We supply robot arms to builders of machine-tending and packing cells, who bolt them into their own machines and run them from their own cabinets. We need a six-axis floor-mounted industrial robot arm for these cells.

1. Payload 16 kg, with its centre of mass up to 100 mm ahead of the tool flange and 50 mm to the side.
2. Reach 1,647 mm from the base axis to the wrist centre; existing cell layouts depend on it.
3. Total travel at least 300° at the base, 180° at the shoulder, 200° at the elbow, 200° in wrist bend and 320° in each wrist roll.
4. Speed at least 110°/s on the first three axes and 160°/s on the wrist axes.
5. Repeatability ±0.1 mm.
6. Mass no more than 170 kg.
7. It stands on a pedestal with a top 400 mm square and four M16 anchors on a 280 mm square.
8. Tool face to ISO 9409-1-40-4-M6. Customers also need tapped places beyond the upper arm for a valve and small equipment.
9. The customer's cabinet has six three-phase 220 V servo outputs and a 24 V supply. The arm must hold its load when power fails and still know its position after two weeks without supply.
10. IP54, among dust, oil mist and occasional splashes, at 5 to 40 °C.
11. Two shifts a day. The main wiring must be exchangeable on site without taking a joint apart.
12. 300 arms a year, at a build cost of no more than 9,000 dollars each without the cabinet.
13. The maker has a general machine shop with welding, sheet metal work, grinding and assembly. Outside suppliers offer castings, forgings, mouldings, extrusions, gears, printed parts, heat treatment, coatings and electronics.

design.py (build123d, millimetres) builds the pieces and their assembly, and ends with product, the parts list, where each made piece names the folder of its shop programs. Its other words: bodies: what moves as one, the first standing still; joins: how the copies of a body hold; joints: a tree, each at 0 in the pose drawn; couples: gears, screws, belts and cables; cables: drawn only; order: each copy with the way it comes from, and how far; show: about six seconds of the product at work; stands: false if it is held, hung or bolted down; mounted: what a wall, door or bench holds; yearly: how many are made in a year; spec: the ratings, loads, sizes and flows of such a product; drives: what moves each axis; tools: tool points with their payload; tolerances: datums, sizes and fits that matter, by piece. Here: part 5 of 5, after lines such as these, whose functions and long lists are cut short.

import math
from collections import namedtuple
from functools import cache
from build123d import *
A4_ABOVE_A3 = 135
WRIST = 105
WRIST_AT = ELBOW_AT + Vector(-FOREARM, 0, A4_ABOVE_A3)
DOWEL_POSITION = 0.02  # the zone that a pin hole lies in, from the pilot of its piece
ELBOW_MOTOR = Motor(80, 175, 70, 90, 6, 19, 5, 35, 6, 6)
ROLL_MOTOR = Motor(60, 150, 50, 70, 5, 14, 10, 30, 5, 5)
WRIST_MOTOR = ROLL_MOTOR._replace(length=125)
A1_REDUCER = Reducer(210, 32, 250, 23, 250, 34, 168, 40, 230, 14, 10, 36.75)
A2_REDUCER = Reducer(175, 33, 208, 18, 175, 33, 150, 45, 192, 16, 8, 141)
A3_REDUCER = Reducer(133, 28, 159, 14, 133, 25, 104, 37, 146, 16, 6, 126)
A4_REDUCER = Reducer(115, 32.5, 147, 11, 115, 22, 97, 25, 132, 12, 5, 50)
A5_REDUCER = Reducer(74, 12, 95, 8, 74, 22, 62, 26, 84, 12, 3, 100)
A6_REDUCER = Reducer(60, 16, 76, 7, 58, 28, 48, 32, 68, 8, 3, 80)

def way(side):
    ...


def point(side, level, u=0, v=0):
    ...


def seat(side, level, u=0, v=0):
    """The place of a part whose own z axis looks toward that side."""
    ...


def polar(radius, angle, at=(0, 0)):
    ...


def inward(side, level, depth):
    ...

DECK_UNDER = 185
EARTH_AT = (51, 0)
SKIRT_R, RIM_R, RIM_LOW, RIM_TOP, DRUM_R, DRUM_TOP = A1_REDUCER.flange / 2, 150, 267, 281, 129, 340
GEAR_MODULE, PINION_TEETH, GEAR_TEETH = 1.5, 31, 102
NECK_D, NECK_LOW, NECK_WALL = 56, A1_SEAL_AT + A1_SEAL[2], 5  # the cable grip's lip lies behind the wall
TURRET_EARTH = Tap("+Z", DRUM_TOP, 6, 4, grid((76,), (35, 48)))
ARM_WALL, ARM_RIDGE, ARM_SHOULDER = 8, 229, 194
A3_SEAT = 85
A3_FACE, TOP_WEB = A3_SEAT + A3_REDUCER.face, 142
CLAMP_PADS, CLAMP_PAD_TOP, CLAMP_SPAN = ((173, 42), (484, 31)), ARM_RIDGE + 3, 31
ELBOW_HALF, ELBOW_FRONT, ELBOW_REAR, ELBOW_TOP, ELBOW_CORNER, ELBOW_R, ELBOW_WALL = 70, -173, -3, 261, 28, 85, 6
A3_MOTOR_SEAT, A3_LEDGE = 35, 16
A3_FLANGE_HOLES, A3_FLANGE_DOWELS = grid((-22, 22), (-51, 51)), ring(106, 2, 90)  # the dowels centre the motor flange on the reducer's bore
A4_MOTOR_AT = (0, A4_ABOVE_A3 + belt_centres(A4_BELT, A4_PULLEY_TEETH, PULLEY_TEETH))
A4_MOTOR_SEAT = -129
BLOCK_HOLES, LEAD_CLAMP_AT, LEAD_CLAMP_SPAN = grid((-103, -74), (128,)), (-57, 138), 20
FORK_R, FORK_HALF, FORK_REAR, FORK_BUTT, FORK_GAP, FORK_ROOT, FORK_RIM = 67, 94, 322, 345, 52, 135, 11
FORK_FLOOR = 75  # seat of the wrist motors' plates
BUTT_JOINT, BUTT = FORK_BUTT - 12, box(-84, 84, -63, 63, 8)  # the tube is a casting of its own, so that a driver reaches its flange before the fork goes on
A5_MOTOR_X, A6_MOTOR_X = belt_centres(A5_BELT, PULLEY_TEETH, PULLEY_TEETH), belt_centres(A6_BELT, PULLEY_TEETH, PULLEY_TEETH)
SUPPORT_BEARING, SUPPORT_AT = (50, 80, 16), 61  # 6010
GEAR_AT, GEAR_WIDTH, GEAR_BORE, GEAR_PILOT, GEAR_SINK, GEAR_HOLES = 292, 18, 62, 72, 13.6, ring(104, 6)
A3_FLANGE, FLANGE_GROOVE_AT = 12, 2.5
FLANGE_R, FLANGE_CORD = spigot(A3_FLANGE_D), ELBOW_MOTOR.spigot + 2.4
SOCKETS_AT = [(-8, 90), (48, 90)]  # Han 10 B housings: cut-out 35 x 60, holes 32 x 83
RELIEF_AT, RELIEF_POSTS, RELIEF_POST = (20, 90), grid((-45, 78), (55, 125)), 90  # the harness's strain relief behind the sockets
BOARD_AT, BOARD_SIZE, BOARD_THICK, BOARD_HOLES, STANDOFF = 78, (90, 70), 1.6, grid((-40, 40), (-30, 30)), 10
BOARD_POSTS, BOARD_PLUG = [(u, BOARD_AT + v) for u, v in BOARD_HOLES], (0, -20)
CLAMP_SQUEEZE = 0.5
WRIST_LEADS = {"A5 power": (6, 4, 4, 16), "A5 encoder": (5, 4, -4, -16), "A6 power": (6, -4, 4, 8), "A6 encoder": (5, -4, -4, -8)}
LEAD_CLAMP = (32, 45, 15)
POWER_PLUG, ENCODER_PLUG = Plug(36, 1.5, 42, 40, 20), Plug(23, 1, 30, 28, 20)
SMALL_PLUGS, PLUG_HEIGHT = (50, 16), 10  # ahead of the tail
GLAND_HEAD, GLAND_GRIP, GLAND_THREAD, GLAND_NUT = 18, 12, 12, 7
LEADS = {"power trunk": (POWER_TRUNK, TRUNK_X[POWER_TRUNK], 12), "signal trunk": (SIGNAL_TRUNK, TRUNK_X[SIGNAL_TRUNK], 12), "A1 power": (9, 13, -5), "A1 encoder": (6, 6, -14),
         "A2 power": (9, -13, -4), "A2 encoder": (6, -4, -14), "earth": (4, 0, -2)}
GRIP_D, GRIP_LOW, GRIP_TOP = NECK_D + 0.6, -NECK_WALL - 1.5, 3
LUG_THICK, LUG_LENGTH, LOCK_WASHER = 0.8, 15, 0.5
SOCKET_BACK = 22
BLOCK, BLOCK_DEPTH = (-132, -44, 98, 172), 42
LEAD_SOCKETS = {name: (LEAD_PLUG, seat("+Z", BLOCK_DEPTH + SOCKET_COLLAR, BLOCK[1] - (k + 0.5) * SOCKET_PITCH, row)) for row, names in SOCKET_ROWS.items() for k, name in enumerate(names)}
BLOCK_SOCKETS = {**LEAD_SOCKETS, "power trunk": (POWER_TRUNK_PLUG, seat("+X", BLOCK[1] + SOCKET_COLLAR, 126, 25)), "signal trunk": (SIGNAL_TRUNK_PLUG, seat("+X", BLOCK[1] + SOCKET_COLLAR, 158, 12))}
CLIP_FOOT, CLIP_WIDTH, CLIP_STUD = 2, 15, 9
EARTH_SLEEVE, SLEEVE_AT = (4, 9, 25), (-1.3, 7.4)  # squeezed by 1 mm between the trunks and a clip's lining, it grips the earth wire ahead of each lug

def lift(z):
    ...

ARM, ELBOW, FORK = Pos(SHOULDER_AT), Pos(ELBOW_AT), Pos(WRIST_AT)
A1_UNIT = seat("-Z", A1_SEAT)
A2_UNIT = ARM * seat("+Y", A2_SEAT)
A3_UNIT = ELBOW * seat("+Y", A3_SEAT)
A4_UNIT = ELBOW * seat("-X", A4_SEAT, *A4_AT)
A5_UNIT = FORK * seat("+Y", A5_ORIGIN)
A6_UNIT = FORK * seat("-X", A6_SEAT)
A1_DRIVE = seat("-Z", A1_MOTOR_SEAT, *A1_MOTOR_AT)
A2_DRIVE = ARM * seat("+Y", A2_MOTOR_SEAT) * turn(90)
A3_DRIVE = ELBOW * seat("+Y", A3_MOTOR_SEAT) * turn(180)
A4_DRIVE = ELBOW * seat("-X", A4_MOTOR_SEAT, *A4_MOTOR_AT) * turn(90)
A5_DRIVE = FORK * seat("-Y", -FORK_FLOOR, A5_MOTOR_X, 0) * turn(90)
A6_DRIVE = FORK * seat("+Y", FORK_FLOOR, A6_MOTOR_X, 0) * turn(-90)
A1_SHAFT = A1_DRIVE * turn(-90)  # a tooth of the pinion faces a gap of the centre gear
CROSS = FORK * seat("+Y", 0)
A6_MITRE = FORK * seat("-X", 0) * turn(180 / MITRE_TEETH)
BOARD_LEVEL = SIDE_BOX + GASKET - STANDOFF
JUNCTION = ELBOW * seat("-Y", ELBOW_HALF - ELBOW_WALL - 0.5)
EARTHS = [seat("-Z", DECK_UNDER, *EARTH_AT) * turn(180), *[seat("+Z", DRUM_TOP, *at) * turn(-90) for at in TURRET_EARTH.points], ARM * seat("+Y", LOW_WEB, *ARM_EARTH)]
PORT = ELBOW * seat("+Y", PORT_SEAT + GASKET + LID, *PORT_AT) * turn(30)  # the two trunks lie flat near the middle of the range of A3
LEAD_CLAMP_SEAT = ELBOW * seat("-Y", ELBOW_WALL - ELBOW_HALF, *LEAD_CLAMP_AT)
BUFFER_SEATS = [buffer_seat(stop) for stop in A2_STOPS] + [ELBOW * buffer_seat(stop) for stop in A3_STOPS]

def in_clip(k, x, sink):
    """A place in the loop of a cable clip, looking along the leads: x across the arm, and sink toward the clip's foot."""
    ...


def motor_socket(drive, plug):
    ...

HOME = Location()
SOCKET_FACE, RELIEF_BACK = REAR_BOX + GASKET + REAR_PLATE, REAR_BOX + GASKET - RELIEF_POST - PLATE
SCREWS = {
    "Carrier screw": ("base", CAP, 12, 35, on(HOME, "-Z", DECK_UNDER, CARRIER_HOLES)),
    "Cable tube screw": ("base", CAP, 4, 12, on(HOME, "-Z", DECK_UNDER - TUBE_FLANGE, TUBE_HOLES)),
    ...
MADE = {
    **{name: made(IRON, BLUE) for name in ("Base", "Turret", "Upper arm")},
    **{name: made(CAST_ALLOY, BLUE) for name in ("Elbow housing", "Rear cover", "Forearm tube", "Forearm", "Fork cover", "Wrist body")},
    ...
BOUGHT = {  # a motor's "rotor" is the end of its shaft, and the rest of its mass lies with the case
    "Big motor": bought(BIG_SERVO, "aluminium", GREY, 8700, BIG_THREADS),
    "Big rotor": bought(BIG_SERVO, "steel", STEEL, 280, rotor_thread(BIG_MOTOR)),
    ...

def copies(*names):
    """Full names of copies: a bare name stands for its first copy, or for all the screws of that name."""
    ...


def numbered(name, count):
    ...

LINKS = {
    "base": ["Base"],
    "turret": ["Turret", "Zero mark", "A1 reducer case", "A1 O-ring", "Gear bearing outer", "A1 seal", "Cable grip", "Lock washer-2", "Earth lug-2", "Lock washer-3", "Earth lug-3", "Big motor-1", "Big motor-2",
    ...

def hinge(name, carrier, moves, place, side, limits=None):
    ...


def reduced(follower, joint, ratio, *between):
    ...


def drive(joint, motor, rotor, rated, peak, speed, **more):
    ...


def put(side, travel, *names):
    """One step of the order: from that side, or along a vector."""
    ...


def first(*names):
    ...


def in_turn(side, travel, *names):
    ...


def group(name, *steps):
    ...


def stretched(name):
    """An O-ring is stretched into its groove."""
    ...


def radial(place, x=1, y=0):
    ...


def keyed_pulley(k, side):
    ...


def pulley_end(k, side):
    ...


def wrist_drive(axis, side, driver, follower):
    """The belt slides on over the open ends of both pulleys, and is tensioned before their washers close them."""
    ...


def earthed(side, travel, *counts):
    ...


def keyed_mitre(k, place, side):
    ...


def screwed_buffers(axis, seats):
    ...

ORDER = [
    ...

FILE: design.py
    group("A1 drive", first("Big motor-1", "Big rotor-1"), put("-Z", 60, "Motor O-ring-1"), put(radial(A1_SHAFT), 10, "Big key-1"), *in_turn("-Z", 70, "Pinion", "Pinion washer", "Pinion screw")),
    put("+Z", 260, "@A1 drive"), put("+Z", 210, "A1 motor screw"), put("-Y", 20, "A1 grease plug"), put("+Z", 60, "A1 vent plug"), put("-X", 20, "A2 grease plug"),
    group("A2 unit", first("A2 reducer case", "A2 reducer output"), stretched("A2 O-ring"), put("+Y", 20, "A2 dowel")),
    put("+Y", 150, "@A2 unit"), put("+Y", 50, "A2 case screw"),
    group("A2 drive", first("Big motor-2", "Big rotor-2"), put("+Y", 60, "Motor O-ring-2"), put(radial(A2_DRIVE), 10, "Big key-2"), *in_turn("+Y", 70, "A2 input gear", "A2 gear screw")),
    put("-Y", 220, "@A2 drive"), put("-Y", 210, "A2 motor screw"), put("+X", 15, "Motor plug-1", "Encoder plug-1"), put("-Z", 15, "Motor plug-2", "Encoder plug-2"),
    put("+Y", 60, "Upper arm"), put("+Y", 150, "A2 output screw"), *earthed("+Y", 120, 4), put("+Y", 120, "Arm earth screw"),
    {"put": ["Cable clamp-1"], "path": [[0, -2, 0], [0, 0, -80], [0, 40, 0]]}, {"put": ["Cable clamp-2"], "path": [[0, -2, 0], [0, 0, 140], [0, 40, 0]]}, put("+Y", 30, "Clamp screw"),
    group("A3 unit", first("A3 reducer case", "A3 reducer output"), stretched("A3 O-ring"), put("+Y", 20, "A3 dowel"), put("-Y", 40, "Flange dowel-3")),
    group("motor flange", first("Motor flange"), stretched("Flange O-ring"), put("-Y", 10, "A3 motor O-ring")),
    group("A3 drive", first("A3 motor", "A3 rotor"), put("+Y", 40, "@motor flange"), put("-Y", 180, "A3 motor screw"), put(radial(A3_DRIVE), 10, "A3 key"), *in_turn("+Y", 50, "A3 input gear", "A3 gear screw")),
    group("A4 unit", first("A4 reducer case", "A4 reducer output", "A4 reducer input"), *in_turn("+X", 40, "Hollow pulley", "Hollow pulley screw"), put("-X", 20, "A4 dowel")),
    group("A4 drive", first("A4 motor", "A4 rotor"), put("-X", 40, "Roll motor plate"), put("+X", 160, "A4 motor screw"), *keyed_pulley(5, "-X"), *pulley_end(5, "-X")),
    group("collar", first("Collar"), put("-X", 20, "A4 seal")),
    group("port", first("Port plate"), put("+Y", 20, "Port gland"), put("-Y", 20, "Gland nut")),
    group("junction", first("Junction"), put("-Y", 15, *numbered("Lead plug", len(LEAD_SOCKETS)))),
    group("elbow", first("Elbow housing"), put("+Y", 80, *numbered("Flange dowel", 2)), *screwed_buffers("A3", BUFFER_SEATS[2:]), put("+Y", 260, "@A3 drive"), put("+Y", 80, *numbered("Flange sealing ring", 4)),
          *in_turn("+Y", 80, "Motor flange screw", "@A3 unit", "A3 case screw"), put("+X", 20, "A3 grease plug"),
          *in_turn("-X", 80, "Plug sealing ring", "Access plug", "@A4 unit", "@collar", "A4 case screw"), *in_turn("+X", 180, "A4 belt", "@A4 drive", "A4 plate screw"),
          {"put": ["@junction"], "path": [[0, -15, 0], [0, 0, 6], [160, 0, 0]]}, put("+Y", 10, *numbered("Junction sealing ring", 2)), put("+Y", 25, "Junction screw"),
          {"put": ["Lead clamp-1"], "path": [[0, 5, 5], [120, 0, 0]]}, put("-Y", 10, *numbered("Clamp sealing ring", 2)), put("-Y", 25, "Lead clamp screw"),
          *in_turn("-X", 60, "Adapter", "Adapter screw", "Adapter dowel"), *in_turn("-X", 130, "Guide tube", "Guide tube screw"),
          put("-X", 40, "Forearm tube"), put("-X", 160, "Forearm screw"), put("-X", 20, "Lead grip")),
    put("-Y", 60, "@elbow"), put("+Y", 100, "A3 output screw"), put("+Y", 120, "Arm grease plug"),
    put("+Y", 120, "Shoulder post"), put("+Y", 20, "Cable clip-2"), put("+Y", 30, "Arm clip screw-1"), put("+Y", 40, "Earth sleeve-1"), put("-Z", 30, "Earth sleeve-2"),
    *in_turn("+Y", 100, "Trunk bracket", "Bracket screw"), put("+Y", 30, "Cable clip-3"), put("-Z", 30, "Arm clip screw-2"), put("+Z", 20, "Clip nut"),
    group("A5 unit", first("A5 reducer case", "A5 reducer output", "A5 reducer input"), *keyed_pulley(3, "-Y")),
    group("cross shaft", first("Cross shaft"), put("+Y", 70, "Shaft bearing inner-1", "Shaft bearing outer-1"), put("+Y", 60, "Spacer"), put("+Y", 35, "Shaft bearing inner-2", "Shaft bearing outer-2"),
          *in_turn("+Y", 30, *numbered("Support ring", 2)), keyed_pulley(4, "+Y")[0]),
    group("bearing seat", first("Bearing seat"), put("-Y", 15, "Shaft seal"), put("+Y", 80, "@cross shaft"), put("+Y", 25, "Inner circlip"), *keyed_mitre(1, CROSS, "-Y")),
    group("A6 unit", first("A6 reducer case", "A6 reducer output", "A6 reducer input"), *keyed_mitre(2, A6_MITRE, "+X")),
    # The wrist's pins are pressed on the bench, by a punch that stops on the face, so that no press force passes a reducer's bearing.
    group("wrist body", first("Wrist body"), *in_turn("-Y", 30, "Centre pin", "A5 dowel")),
    group("tool flange", first("Tool flange"), put("+X", 15, "A6 dowel")),
    group("wrist cap", first("Wrist cap"), put("-X", 20, "A6 seal")),
    group("A5 drive", first("Wrist motor-1", "Wrist rotor-1"), put("-Y", 40, "Wrist motor plate-1"), put("+Y", 135, "A5 motor screw"), *keyed_pulley(1, "-Y")),
    group("A6 drive", first("Wrist motor-2", "Wrist rotor-2"), put("+Y", 40, "Wrist motor plate-2"), put("-Y", 135, "A6 motor screw"), *keyed_pulley(2, "+Y")),
    group("forearm", first("Forearm"), put("+X", 20, *numbered("Butt dowel", 2)), {"put": ["@wrist body"], "path": [[0, 3, 0], [-120, 0, 0]]}, put("-Y", 60, "@A5 unit"), put("-Y", 50, "A5 case screw"),
          put("+Y", 150, "A5 output screw"), put("+Y", 90, "@bearing seat"), put("+Y", 60, "Bearing seat screw"), put("+Y", 50, "Support bearing inner", "Support bearing outer"),
          put("+Y", 30, "Outer circlip"), keyed_pulley(4, "+Y")[1],
          *in_turn("-X", 70, "@A6 unit", "A6 case screw", "@tool flange", "Tool flange screw", "@wrist cap", "Wrist cap screw"), put("+Z", 25, "Wrist grease plug"), put("-Z", 25, "Wrist vent plug"),
          *wrist_drive("A5", "-Y", 1, 3), *wrist_drive("A6", "+Y", 2, 4)),
    put("-X", 40, "@forearm"), put("+X", 40, "Butt screw"),

    group("base lid", first("Base lid"), put("-Y", 10, *numbered("Blanking plug", 2))),
    *in_turn("-Y", 30, "Fork gasket-1", "Fork cover-1", "Near cover screw", "Motor lid gasket", "Motor lid", "Motor lid screw", "Base lid gasket", "@base lid", "Base lid screw"),
    *in_turn("+Y", 30, "Fork gasket-2", "Fork cover-2", "Far cover screw", "Port gasket", "@port", "Port plate screw"), put("+X", 70, "Power trunk plug", "Signal trunk plug"),
    *in_turn("+Z", 20, "Hatch gasket", "Hatch", "Hatch screw"),
    group("connectors", first("Connector plate"), *in_turn("+X", 40, "Power socket", "Encoder socket", "Socket screw"), put("-X", 15, *numbered("Relief post", 4)), put("+X", 15, *numbered("Post sealing ring", 4)),
          put("+X", 20, "Relief post screw"), *in_turn("-X", 20, "Relief plate", "Relief plate screw", "Cable grip-2")),
    *in_turn("+X", 120, "Rear cover gasket", "Rear cover", "Upper cover screw", "Lower cover screw", "Connector gasket", "@connectors", "Connector plate screw"),
    group("battery board", first("Battery board"), put("-Y", 15, "Backup cell")),
    group("battery", first("Battery lid"), put("-Y", 15, *numbered("Standoff", 4)), put("+Y", 15, *numbered("Standoff washer", 4)), put("+Y", 15, "Standoff screw"),
          *in_turn("-Y", 15, "@battery board", "Board screw")),
    *in_turn("+Y", 40, "Battery lid gasket", "@battery", "Battery lid screw"),
    *in_turn("-Z", 20, "Floor gasket", "Floor plate", "Floor plate screw"),
]
PRESSED = [
    ("A1 seal", "Turret"), ("A4 seal", "Collar"), ("A6 seal", "Wrist cap"), ("Shaft seal", "Bearing seat"), ("Gear bearing inner", "Centre gear"), ("Lead grip", "Forearm tube"), ("Stop sleeve", "Stop pin"),
    ("A1 dowel", "A1 reducer carrier"), *[(f"A{k} dowel", f"A{k} reducer output") for k in range(2, 5)], ("Adapter dowel", "Adapter"),
    ("Centre pin", "Wrist body"), ("A5 dowel", "Wrist body"), ("Bearing seat", "Wrist body"), ("A6 dowel", "Tool flange"),
    *[(f"{name} dowel-{k}", piece) for name, piece in (("Flange", "Elbow housing"), ("Butt", "Forearm")) for k in (1, 2)], ("Flange dowel-3", "A3 reducer case"),
    ("Cable grip-1", "Turret"), ("Cable grip-2", "Relief plate"), ("Blanking plug-1", "Base lid"), ("Blanking plug-2", "Base lid"),  # their lips also snap behind the wall
    ("Backup cell", "Battery board"),  # the holder's pins are soldered too
]


def via(body, frame, *stations):
    """Places on a cable's way: x, y and z in that frame, and the heading as a side or a vector."""
    return [[body, list((frame * Pos(x, y, z)).position), list(way(heading) if isinstance(heading, str) else Vector(heading).normalized())] for x, y, z, heading in stations]


def arcs(start, end):
    """The stations after start, up to end. Within one body, a bend follows two arcs that meet halfway."""
    (p, s), (q, t) = [(Vector(at), Vector(heading)) for _, at, heading in (start, end)]
    if start[0] != end[0] or s.get_angle(t) < 35:
        return [end]
    ahead, square = (q - p).dot(s + t), (q - p).length ** 2
    run = square / (ahead + math.sqrt(ahead**2 + 2 * (1 - s.dot(t)) * square))
    near, far = p + s * run, q - t * run
    middle = [start[0], list((near + far) / 2), list((far - near).normalized())]
    return arcs(start, middle) + arcs(middle, end)


def cable(d, *ways, finish="black rubber"):
    stations = [station for part in ways for station in part]
    return {"d": d, "finish": finish, "through": stations[:1] + [station for pair in zip(stations, stations[1:]) for station in arcs(*pair)]}


SOCKET_END = SOCKET_FACE - SOCKET_BACK
POWER_Y, SIGNAL_Y = SOCKETS_AT[0][0], SOCKETS_AT[1][0]


LOOP_AT, LOOP_R, LOOP_HEIGHT = (-42, -46), 46, 62


def turret_lead(name, socket_y, z, *onward, **look):
    """From a socket through one cable grip, round a slack loop in the base, up the cable tube and through the other grip. Between them 0.64 m twist with A1: 260 degrees a metre."""
    (d, x, y), (middle, height) = LEADS[name], RELIEF_AT
    gripped = [(level, middle - y, height - x, "-X") for level in (RELIEF_BACK - GRIP_LOW, RELIEF_BACK - GRIP_TOP)]
    loop = [(*polar(LOOP_R + y, angle, LOOP_AT), LOOP_HEIGHT - x, heading) for angle, heading in ((270, "-X"), (180, "+Y"), (100, (1, 0.18, 0.1)))]
    return cable(d, via("base", HOME, (SOCKET_END, socket_y, z, "-X"), *gripped, *loop, (x, y, LOOP_HEIGHT + 55, "+Z")),
                 via("turret", HOME, (x, y, NECK_LOW - 4, "+Z"), (x, y, DRUM_TOP, "+Z")), *onward, **look)


def along(body, place, *levels):
    """Stations on the z axis of a place, from the first level to the last."""
    heading = (place * lift(levels[-1])).position - (place * lift(levels[0])).position
    return via(body, place, *[(0, 0, z, heading) for z in levels])


def clipped(body, k, x, sink=0, length=CLIP_WIDTH):
    return along(body, in_clip(k, x, sink), -length / 2, length / 2)


def plugged(name, sense=1):
    """Out of its plug at the junction, or into it."""
    plug, place = BLOCK_SOCKETS[name]
    return along("elbow", JUNCTION * place, *(plug.length - 2, plug.length)[::sense])


def to_motor(drive, plug):
    return along("turret", motor_socket(drive, plug), plug.length, plug.length - 2)


def shoulder_loop(x, sink=0, length=CLIP_WIDTH):
    """From the clip on the turret to that on the axis of A2: 0.36 m, which bend no tighter than R 45 over its range."""
    return [*clipped("turret", 0, x, sink, length), *via("turret", HOME, (x - 72 - sink, 218 + x - 1.5 * sink, 351 - sink, (-1, 0.5, 0.3))), *clipped("upper arm", 1, x, sink, length)]


def trunk(name, socket_y, z, *inside):
    """Up the arm through its two clamps, out along the axis of A3, and in a free arch to the gland; then round the rear cover to its plug.
    The arch keeps its shape as it swings with the elbow, and its 0.44 m twist by 120 degrees either way: 270 degrees a metre."""
    d, x, _ = LEADS[name]
    held = ARM_RIDGE - ARM_WALL - (d - CLAMP_SQUEEZE) / 2
    return turret_lead(name, socket_y, z, shoulder_loop(x), via("upper arm", ARM, *[(x, held, z, "+Z") for z, _ in CLAMP_PADS]), via("upper arm", ELBOW, (x, TOP_WEB + 18, -44, "+Z")),
                       clipped("upper arm", 2, x), via("elbow", ELBOW, (x - 25, 321, 83 + x / 4, (-0.3, 0.1, 1)), (x - 57, 240, 188 - x / 3, (-0.1, -1, 0.35))), along("elbow", PORT * Pos(x, 0), GLAND_HEAD, GLAND_HEAD - GLAND_GRIP),
                       via("elbow", ELBOW, *inside), plugged(name, -1))


WRIST_LOOP, WRIST_LOOP_SIDE, WRIST_LOOP_RISE = 28, -54, 10  # where the wrist's leads turn round, in the rear cover


def wrist_lead(name, *to_plug):
    """From its plug through the lead clamp, round a loop, and along A4 through the guide tube to the lead grip at the fork. Between clamp and grip 0.56 m twist with A4: 320 degrees a metre."""
    d, y, z, groove = WRIST_LEADS[name]
    outer, inner = Vector(WRIST_LOOP + y / 2, WRIST_LOOP_SIDE, LEAD_CLAMP_AT[1] + groove + WRIST_LOOP_RISE), Vector(WRIST_LOOP + y / 2, y, A4_ABOVE_A3 + z + WRIST_LOOP_RISE)
    back = (outer + inner) / 2 + Vector((outer - inner).length / 2, 0, 0)
    return cable(d, plugged(name), along("elbow", LEAD_CLAMP_SEAT * seat("+X", 0, groove, (CLAMP_SQUEEZE - d) / 2), -LEAD_CLAMP[0] / 2, LEAD_CLAMP[0] / 2),
                 via("elbow", ELBOW, (ELBOW_REAR + 10, outer.Y, outer.Z, "+X"), (*outer, "+X"), (*back, inner - outer), (*inner, "-X"), (BLOCK[0], y, A4_ABOVE_A3 + z, "-X")),
                 via("forearm", FORK, *[(x, y, z, "-X") for x in (FORK_BUTT + 20, BUTT_JOINT + 8, BUTT_JOINT - 2)], *to_plug))


# The cabinet is left out. Its six drives, its brake outputs and its two-channel stop circuit, which cuts the drives and lets the brakes close, reach the arm by the two sockets.
# Rails: motors 3 x 220 V from the drives (A1, A2: 11 A, 33 A peak, on three poles a phase; A3: 4.5 A, 13 A peak, on two; A4: 2.8 A, 8.4 A peak; A5, A6: 1.6 A, 4.8 A peak);
#        brakes 24 V, 3.2 A in all, on six poles and two returns, which makes 41 of the power socket's 42;
#        encoders 5 V, 0.15 A each, from their drives; 3.6 V, 0.3 mA from the cell on the battery board keeps their turns counted.
# A1, A2: a power lead (4 x 1.5 mm2, good for 18 A steady and for the peak's few seconds, and the brake pair) and an encoder lead (screened pairs for data, 5 V and battery).
# A3 to A6: the power trunk (4 x 1.5 and 9 x 0.75 mm2, and the brakes' cores) and the signal trunk (twelve pairs) to the junction; from there a power and brake lead and an encoder lead to each.
# The main harness is made up and tested with its sockets and plugs. It is drawn in from the rear box, widest plug first: 42 through the relief plate, the cable tube and the turret's neck
# (54 at least), and 32 through the port plate. The grips and the gland are split, and the clips and clamps open.
# The battery lead takes six pairs to the encoder leads, behind their socket; its loop lets the lid be lifted off. Earth wires bond base, turret and upper arm,
# and each power lead its motor and the casting round it. The drives guard the motors against overload and short circuit.
# All leads that cross a joint are robot cable
PLUG_TOP = ROLL_MOTOR.frame / 2 + PLUG_HEIGHT
A3_PLUGS = [A3_MOTOR_SEAT - ELBOW_MOTOR.length + ahead for ahead in SMALL_PLUGS]
A4_PLUGS = [A4_MOTOR_SEAT + ROLL_MOTOR.length - ahead for ahead in SMALL_PLUGS]
WRIST_PLUGS = [WRIST_MOTOR.length - FORK_FLOOR - ahead for ahead in SMALL_PLUGS]
CABLES = [
    trunk("power trunk", POWER_Y, 79, (-14, 39, 204, (1, 0, 0.08)), (16, 38.5, 205, "+X"), (55.5, 38.5, 165.5, "-Z")),
    trunk("signal trunk", SIGNAL_Y - 10, 97, (-36, 50, 219, (1, 0, 0.3)), (12, 51, 224, "+X"), (45, 51, 191, "-Z")),
    turret_lead("A1 power", POWER_Y + 6, 67, via("turret", HOME, (48, -14, 374, "+X"), (106, -16, 425, (0.4, 0, 1)), (138, -64, 472, "-Y")), to_motor(A1_DRIVE, POWER_PLUG)),
    turret_lead("A1 encoder", SIGNAL_Y + 2, 80, via("turret", HOME, (50, -24, 420, (0.4, 0, 1)), (70, -26, 520, "+Z"), (96, -72, 572, "-Y")), to_motor(A1_DRIVE, ENCODER_PLUG)),
    turret_lead("A2 power", POWER_Y + 6, 114, via("turret", HOME, (-14, -8, 368, "+Z"), (-51, -30, 408, (-0.7, -0.7, 0)), (-100, -75, 382, (-0.6, -0.7, -0.6)), (-140, -126, 352, (-0.4, -1, 0))),
                to_motor(A2_DRIVE, POWER_PLUG)),
    turret_lead("A2 encoder", SIGNAL_Y + 4, 92, via("turret", HOME, (-6, -15, 385, "+Z"), (-51, -30, 421, (-0.7, -0.7, 0)), (-92, -85, 408, (-0.3, -1, -0.1)), (-140, -230, 392, (-0.4, -1, 0))),
                to_motor(A2_DRIVE, ENCODER_PLUG)),
    cable(7, plugged("A3 power"), via("elbow", ELBOW, (-78, -47, 83, "-Z"), (-80, -76, 26, (0, -0.6, -1)), (-ELBOW_MOTOR.frame / 2 - PLUG_HEIGHT, A3_PLUGS[0], 0, "+X"))),
    cable(5, plugged("A3 encoder"), via("elbow", ELBOW, (-55, -42, 87, "-Z"), (-62, -78, 56, (-0.2, -1, -0.3)), (-72, -118, 20, (0, -0.4, -1)), (-ELBOW_MOTOR.frame / 2 - PLUG_HEIGHT, A3_PLUGS[1], 0, "+X"))),
    cable(6, plugged("A4 power"), via("elbow", ELBOW, (-54, -44, 158, (1, 0, -0.2)), (A4_PLUGS[0], -22, 156, "+Y"), (A4_PLUGS[0], 0, A4_MOTOR_AT[1] - PLUG_TOP, "+Z"))),
    cable(5, plugged("A4 encoder"), via("elbow", ELBOW, (-36, -41, 164, "+X"), (A4_PLUGS[1] - 20, -39, 163, (1, 0.1, -0.1)), (A4_PLUGS[1], -18, 161, "+Y"), (A4_PLUGS[1], 0, A4_MOTOR_AT[1] - PLUG_TOP, "+Z"))),
    wrist_lead("A5 power", (A6_MOTOR_X + 12, 18, 40, "-X"), (A6_MOTOR_X - 12, 17, 40, (-1, -0.2, 0)), (A5_MOTOR_X + 11, WRIST_PLUGS[0], PLUG_TOP - 5, "-X")),
    wrist_lead("A5 encoder", (A6_MOTOR_X + 16, WRIST_PLUGS[1] - 4, 37, "-X"), (A5_MOTOR_X + 11, WRIST_PLUGS[1], PLUG_TOP - 5, "-X")),
    wrist_lead("A6 power", (A6_MOTOR_X + 15, -WRIST_PLUGS[0], PLUG_TOP - 5, "-X"), (A6_MOTOR_X + 11, -WRIST_PLUGS[0], PLUG_TOP - 5, "-X")),
    wrist_lead("A6 encoder", (A6_MOTOR_X + 18, 1 - WRIST_PLUGS[1], PLUG_TOP - 5, (-1, -0.2, 0)), (A6_MOTOR_X + 11, -WRIST_PLUGS[1], PLUG_TOP - 5, "-X")),
    cable(6, via("base", HOME, (SOCKET_END, SIGNAL_Y + 8, 68, "-X"), (150, SIGNAL_Y + 8, 38, "-X"), (110, SIGNAL_Y + 4, 38, "-X"), (10, -10, 34, (-1, -0.5, 0)), (-45, 25, 42, "+Y"),
                 *[(BOARD_PLUG[0], y, BOARD_AT + BOARD_PLUG[1], "+Y") for y in (120, BOARD_LEVEL - BOARD_THICK - 1)])),
    cable(4, via("base", HOME, (SOCKET_END, POWER_Y - 8, 116, "-X"), (170, -36, 128, (-1, -0.4, 0.4)), (132, -44, 143, "-X"), (EARTH_AT[0] + 24, -42, 152, (-1, 0.2, 0.7)), (EARTH_AT[0], 1 - LUG_LENGTH, DECK_UNDER - 3, (0, 1, 0.8))),
          finish="green plastic"),
    cable(4, via("turret", EARTHS[2], (0, 1 - LUG_LENGTH, 3, "-X")), via("turret", HOME, (18, 33, 354, (-1, -0.1, 0.7))), shoulder_loop(*SLEEVE_AT, EARTH_SLEEVE[2]),
          via("upper arm", ARM, (-20, 180, 68, (-0.6, -1, 0.3)), (-46, 140, 68, (-0.5, -1, -0.4))), via("upper arm", EARTHS[3], (0, 1 - LUG_LENGTH, 3, (0, -0.3, -1))), finish="green plastic"),
    turret_lead("earth", POWER_Y + 8, 87, via("turret", HOME, (22, 6, 360, (1, 0.5, 0)), (TURRET_EARTH.points[0][0] - LUG_LENGTH + 1, TURRET_EARTH.points[0][1], DRUM_TOP + 3, "+X")), finish="green plastic"),
]


def placed(side, level, *points):
    """Pin holes in the face at that level, held to their position."""
    return [{"at": list(point(side, inward(side, level, 3), *at)), "position": DOWEL_POSITION} for at in points]


A3_BORE_AT = [0, A3_SEAT - 10, 0]
TOLERANCES = {  # these centre the A3 input gear in its reducer
    "Elbow housing": {"datums": [[A3_REDUCER.pcd / 2, A3_SEAT, 0], A3_BORE_AT], "features": [{"at": A3_BORE_AT, "d": A3_REDUCER.pilot, "size": "H6"}, *placed("+Y", A3_MOTOR_SEAT, *A3_FLANGE_DOWELS)]},
    "Motor flange": {"datums": [[FLANGE_R - 5, 0, 0], [0, 0, A3_FLANGE / 2]], "features": placed("-Z", 0, A3_FLANGE_DOWELS[1])},
}

product = {
    "name": "Six-axis industrial robot arm, 16 kg",
    "yearly": 300,
    "pieces": {**{name: {"folder": name.lower().replace(" ", "_"), **entry} for name, entry in MADE.items()}, **BOUGHT},
    "bodies": {body: copies(*names, *[name for name in SCREWS if SCREWS[name][0] == body]) for body, names in LINKS.items()},
    "joins": [[*copies(a, b), "press"] for a, b in PRESSED],
    "joints": [  # the controller's ranges; beyond them A1 has its stop at 168.5 either way, A2 and A3 theirs at A2_CONTACTS and A3_CONTACTS
        hinge("A1", "base", "turret", A1_UNIT, "+Z", [-165, 165]),
        hinge("A2", "turret", "upper arm", A2_UNIT, "+Y", [-130, 80]),
        hinge("A3", "upper arm", "elbow", A3_UNIT, "+Y", [-70, 170]),
        hinge("A4", "elbow", "forearm", A4_UNIT, "-X", [-180, 180]),
        hinge("A5", "forearm", "wrist", FORK, "+Y", [-120, 120]),
        hinge("A6", "wrist", "flange", A6_UNIT, "-X", [-360, 360]),
        hinge("A1 gear", "turret", "A1 gear", lift(GEAR_AT), "+Z"),
        hinge("A1 rotor", "turret", "A1 rotor", A1_DRIVE, "+Z"),
        hinge("A2 rotor", "turret", "A2 rotor", A2_DRIVE, "+Y"),
        hinge("A3 rotor", "elbow", "A3 rotor", A3_DRIVE, "+Y"),
        hinge("A4 input", "elbow", "A4 input", A4_UNIT, "-X"),
        hinge("A4 rotor", "elbow", "A4 rotor", A4_DRIVE, "-X"),
        hinge("A5 input", "forearm", "A5 input", A5_UNIT, "+Y"),
        hinge("A5 rotor", "forearm", "A5 rotor", A5_DRIVE, "+Y"),
        hinge("A6 input", "wrist", "A6 input", A6_UNIT, "-X"),
        hinge("cross shaft", "wrist", "cross shaft", CROSS * lift(SUPPORT_AT), "+Y"),
        hinge("A6 rotor", "forearm", "A6 rotor", A6_DRIVE, "+Y"),
    ],
    "couples": [
        reduced("A1 gear", "A1", -A1_REDUCER.ratio, "A1 reducer input", "A1 reducer carrier"),
        {"follows": "A1 rotor", "drive": "A1 gear", "ratio": -GEAR_TEETH / PINION_TEETH, "between": copies("Pinion", "Centre gear")},
        reduced("A2 rotor", "A2", A2_REDUCER.ratio, "A2 input gear", "A2 reducer output"),
        reduced("A3 rotor", "A3", -A3_REDUCER.ratio, "A3 input gear", "A3 reducer output"),
        reduced("A4 input", "A4", -A4_REDUCER.ratio, "A4 reducer input", "A4 reducer output"),
        {"follows": "A4 rotor", "drive": "A4 input", "between": copies("Belt pulley-5", "Hollow pulley"), "belt": "A4 belt-1"},
        reduced("A5 input", "A5", -A5_REDUCER.ratio, "A5 reducer input", "A5 reducer output"),
        {"follows": "A5 rotor", "drive": "A5 input", "between": copies("Belt pulley-1", "Belt pulley-3"), "belt": "A5 belt-1"},
        reduced("A6 input", "A6", -A6_REDUCER.ratio, "A6 reducer input", "A6 reducer output"),
        {"follows": "cross shaft", "drive": "A6 input", "ratio": -1, "between": copies("Mitre gear-1", "Mitre gear-2")},
        {"follows": "A6 rotor", "drive": "cross shaft", "between": copies("Belt pulley-2", "Belt pulley-4"), "belt": "A6 belt-1"},  # the rotor also turns once with each turn of A5
    ],
    # With 16 kg at full reach the weight asks 800 N m of A2, 270 of A3 and 18 of the wrist. With that load's centre 100 mm off the flange it tilts
    # the A4 bearing with 185 of its 580 N m; a stop on the brakes brings about 330, and the peak of A2 or of A3, less what its rotor takes, about 550.
    # At full reach the A1 bearing is tilted with 990 N m at rest and 2330 at the peak of A2, of its 2450.
    "drives": [
        drive("A1", "Big motor-1", "Big rotor-1", 490, 1225, 140),
        drive("A2", "Big motor-2", "Big rotor-2", 950, 2400, 127),
        drive("A3", "A3 motor", "A3 rotor", 320, 950, 142),
        drive("A4", "A4 motor", "A4 rotor", 66, 195, 240),
        drive("A5", "Wrist motor-1", "Wrist rotor-1", 40, 82, 180),
        drive("A6", "Wrist motor-2", "Wrist rotor-2", 22, 43, 225, **{"with": "A5"}),
    ],
    "tools": [{"on": "Tool flange-1", "at": list(WRIST_AT - Vector(WRIST, 0, 0)), "payload_kg": 16}],
    "cables": CABLES,
    "order": ORDER,
    "tolerances": TOLERANCES,
    "show": [
        {"move": {"A1": -50, "A2": -40, "A3": 5, "A5": -55}, "seconds": 1.2},
        {"move": {"A2": -58, "A3": 12, "A5": -44}, "seconds": 0.6},
        {"move": {"A2": -15, "A3": 20, "A5": -95}, "seconds": 0.8},
        {"move": {"A1": 60, "A2": -35, "A3": 15, "A4": 90, "A5": 45, "A6": 180}, "seconds": 1.5},
        {"move": {"A2": -50, "A3": 30, "A6": -180}, "seconds": 1.7},
        {"move": {"A1": 0, "A2": 0, "A3": 0, "A4": 0, "A5": 0, "A6": 0}, "seconds": 1.2},
    ],
    "stands": False,
    "mounted": ["Base-1"],
    "spec": {"grams": 170000, "ip": 54},
}
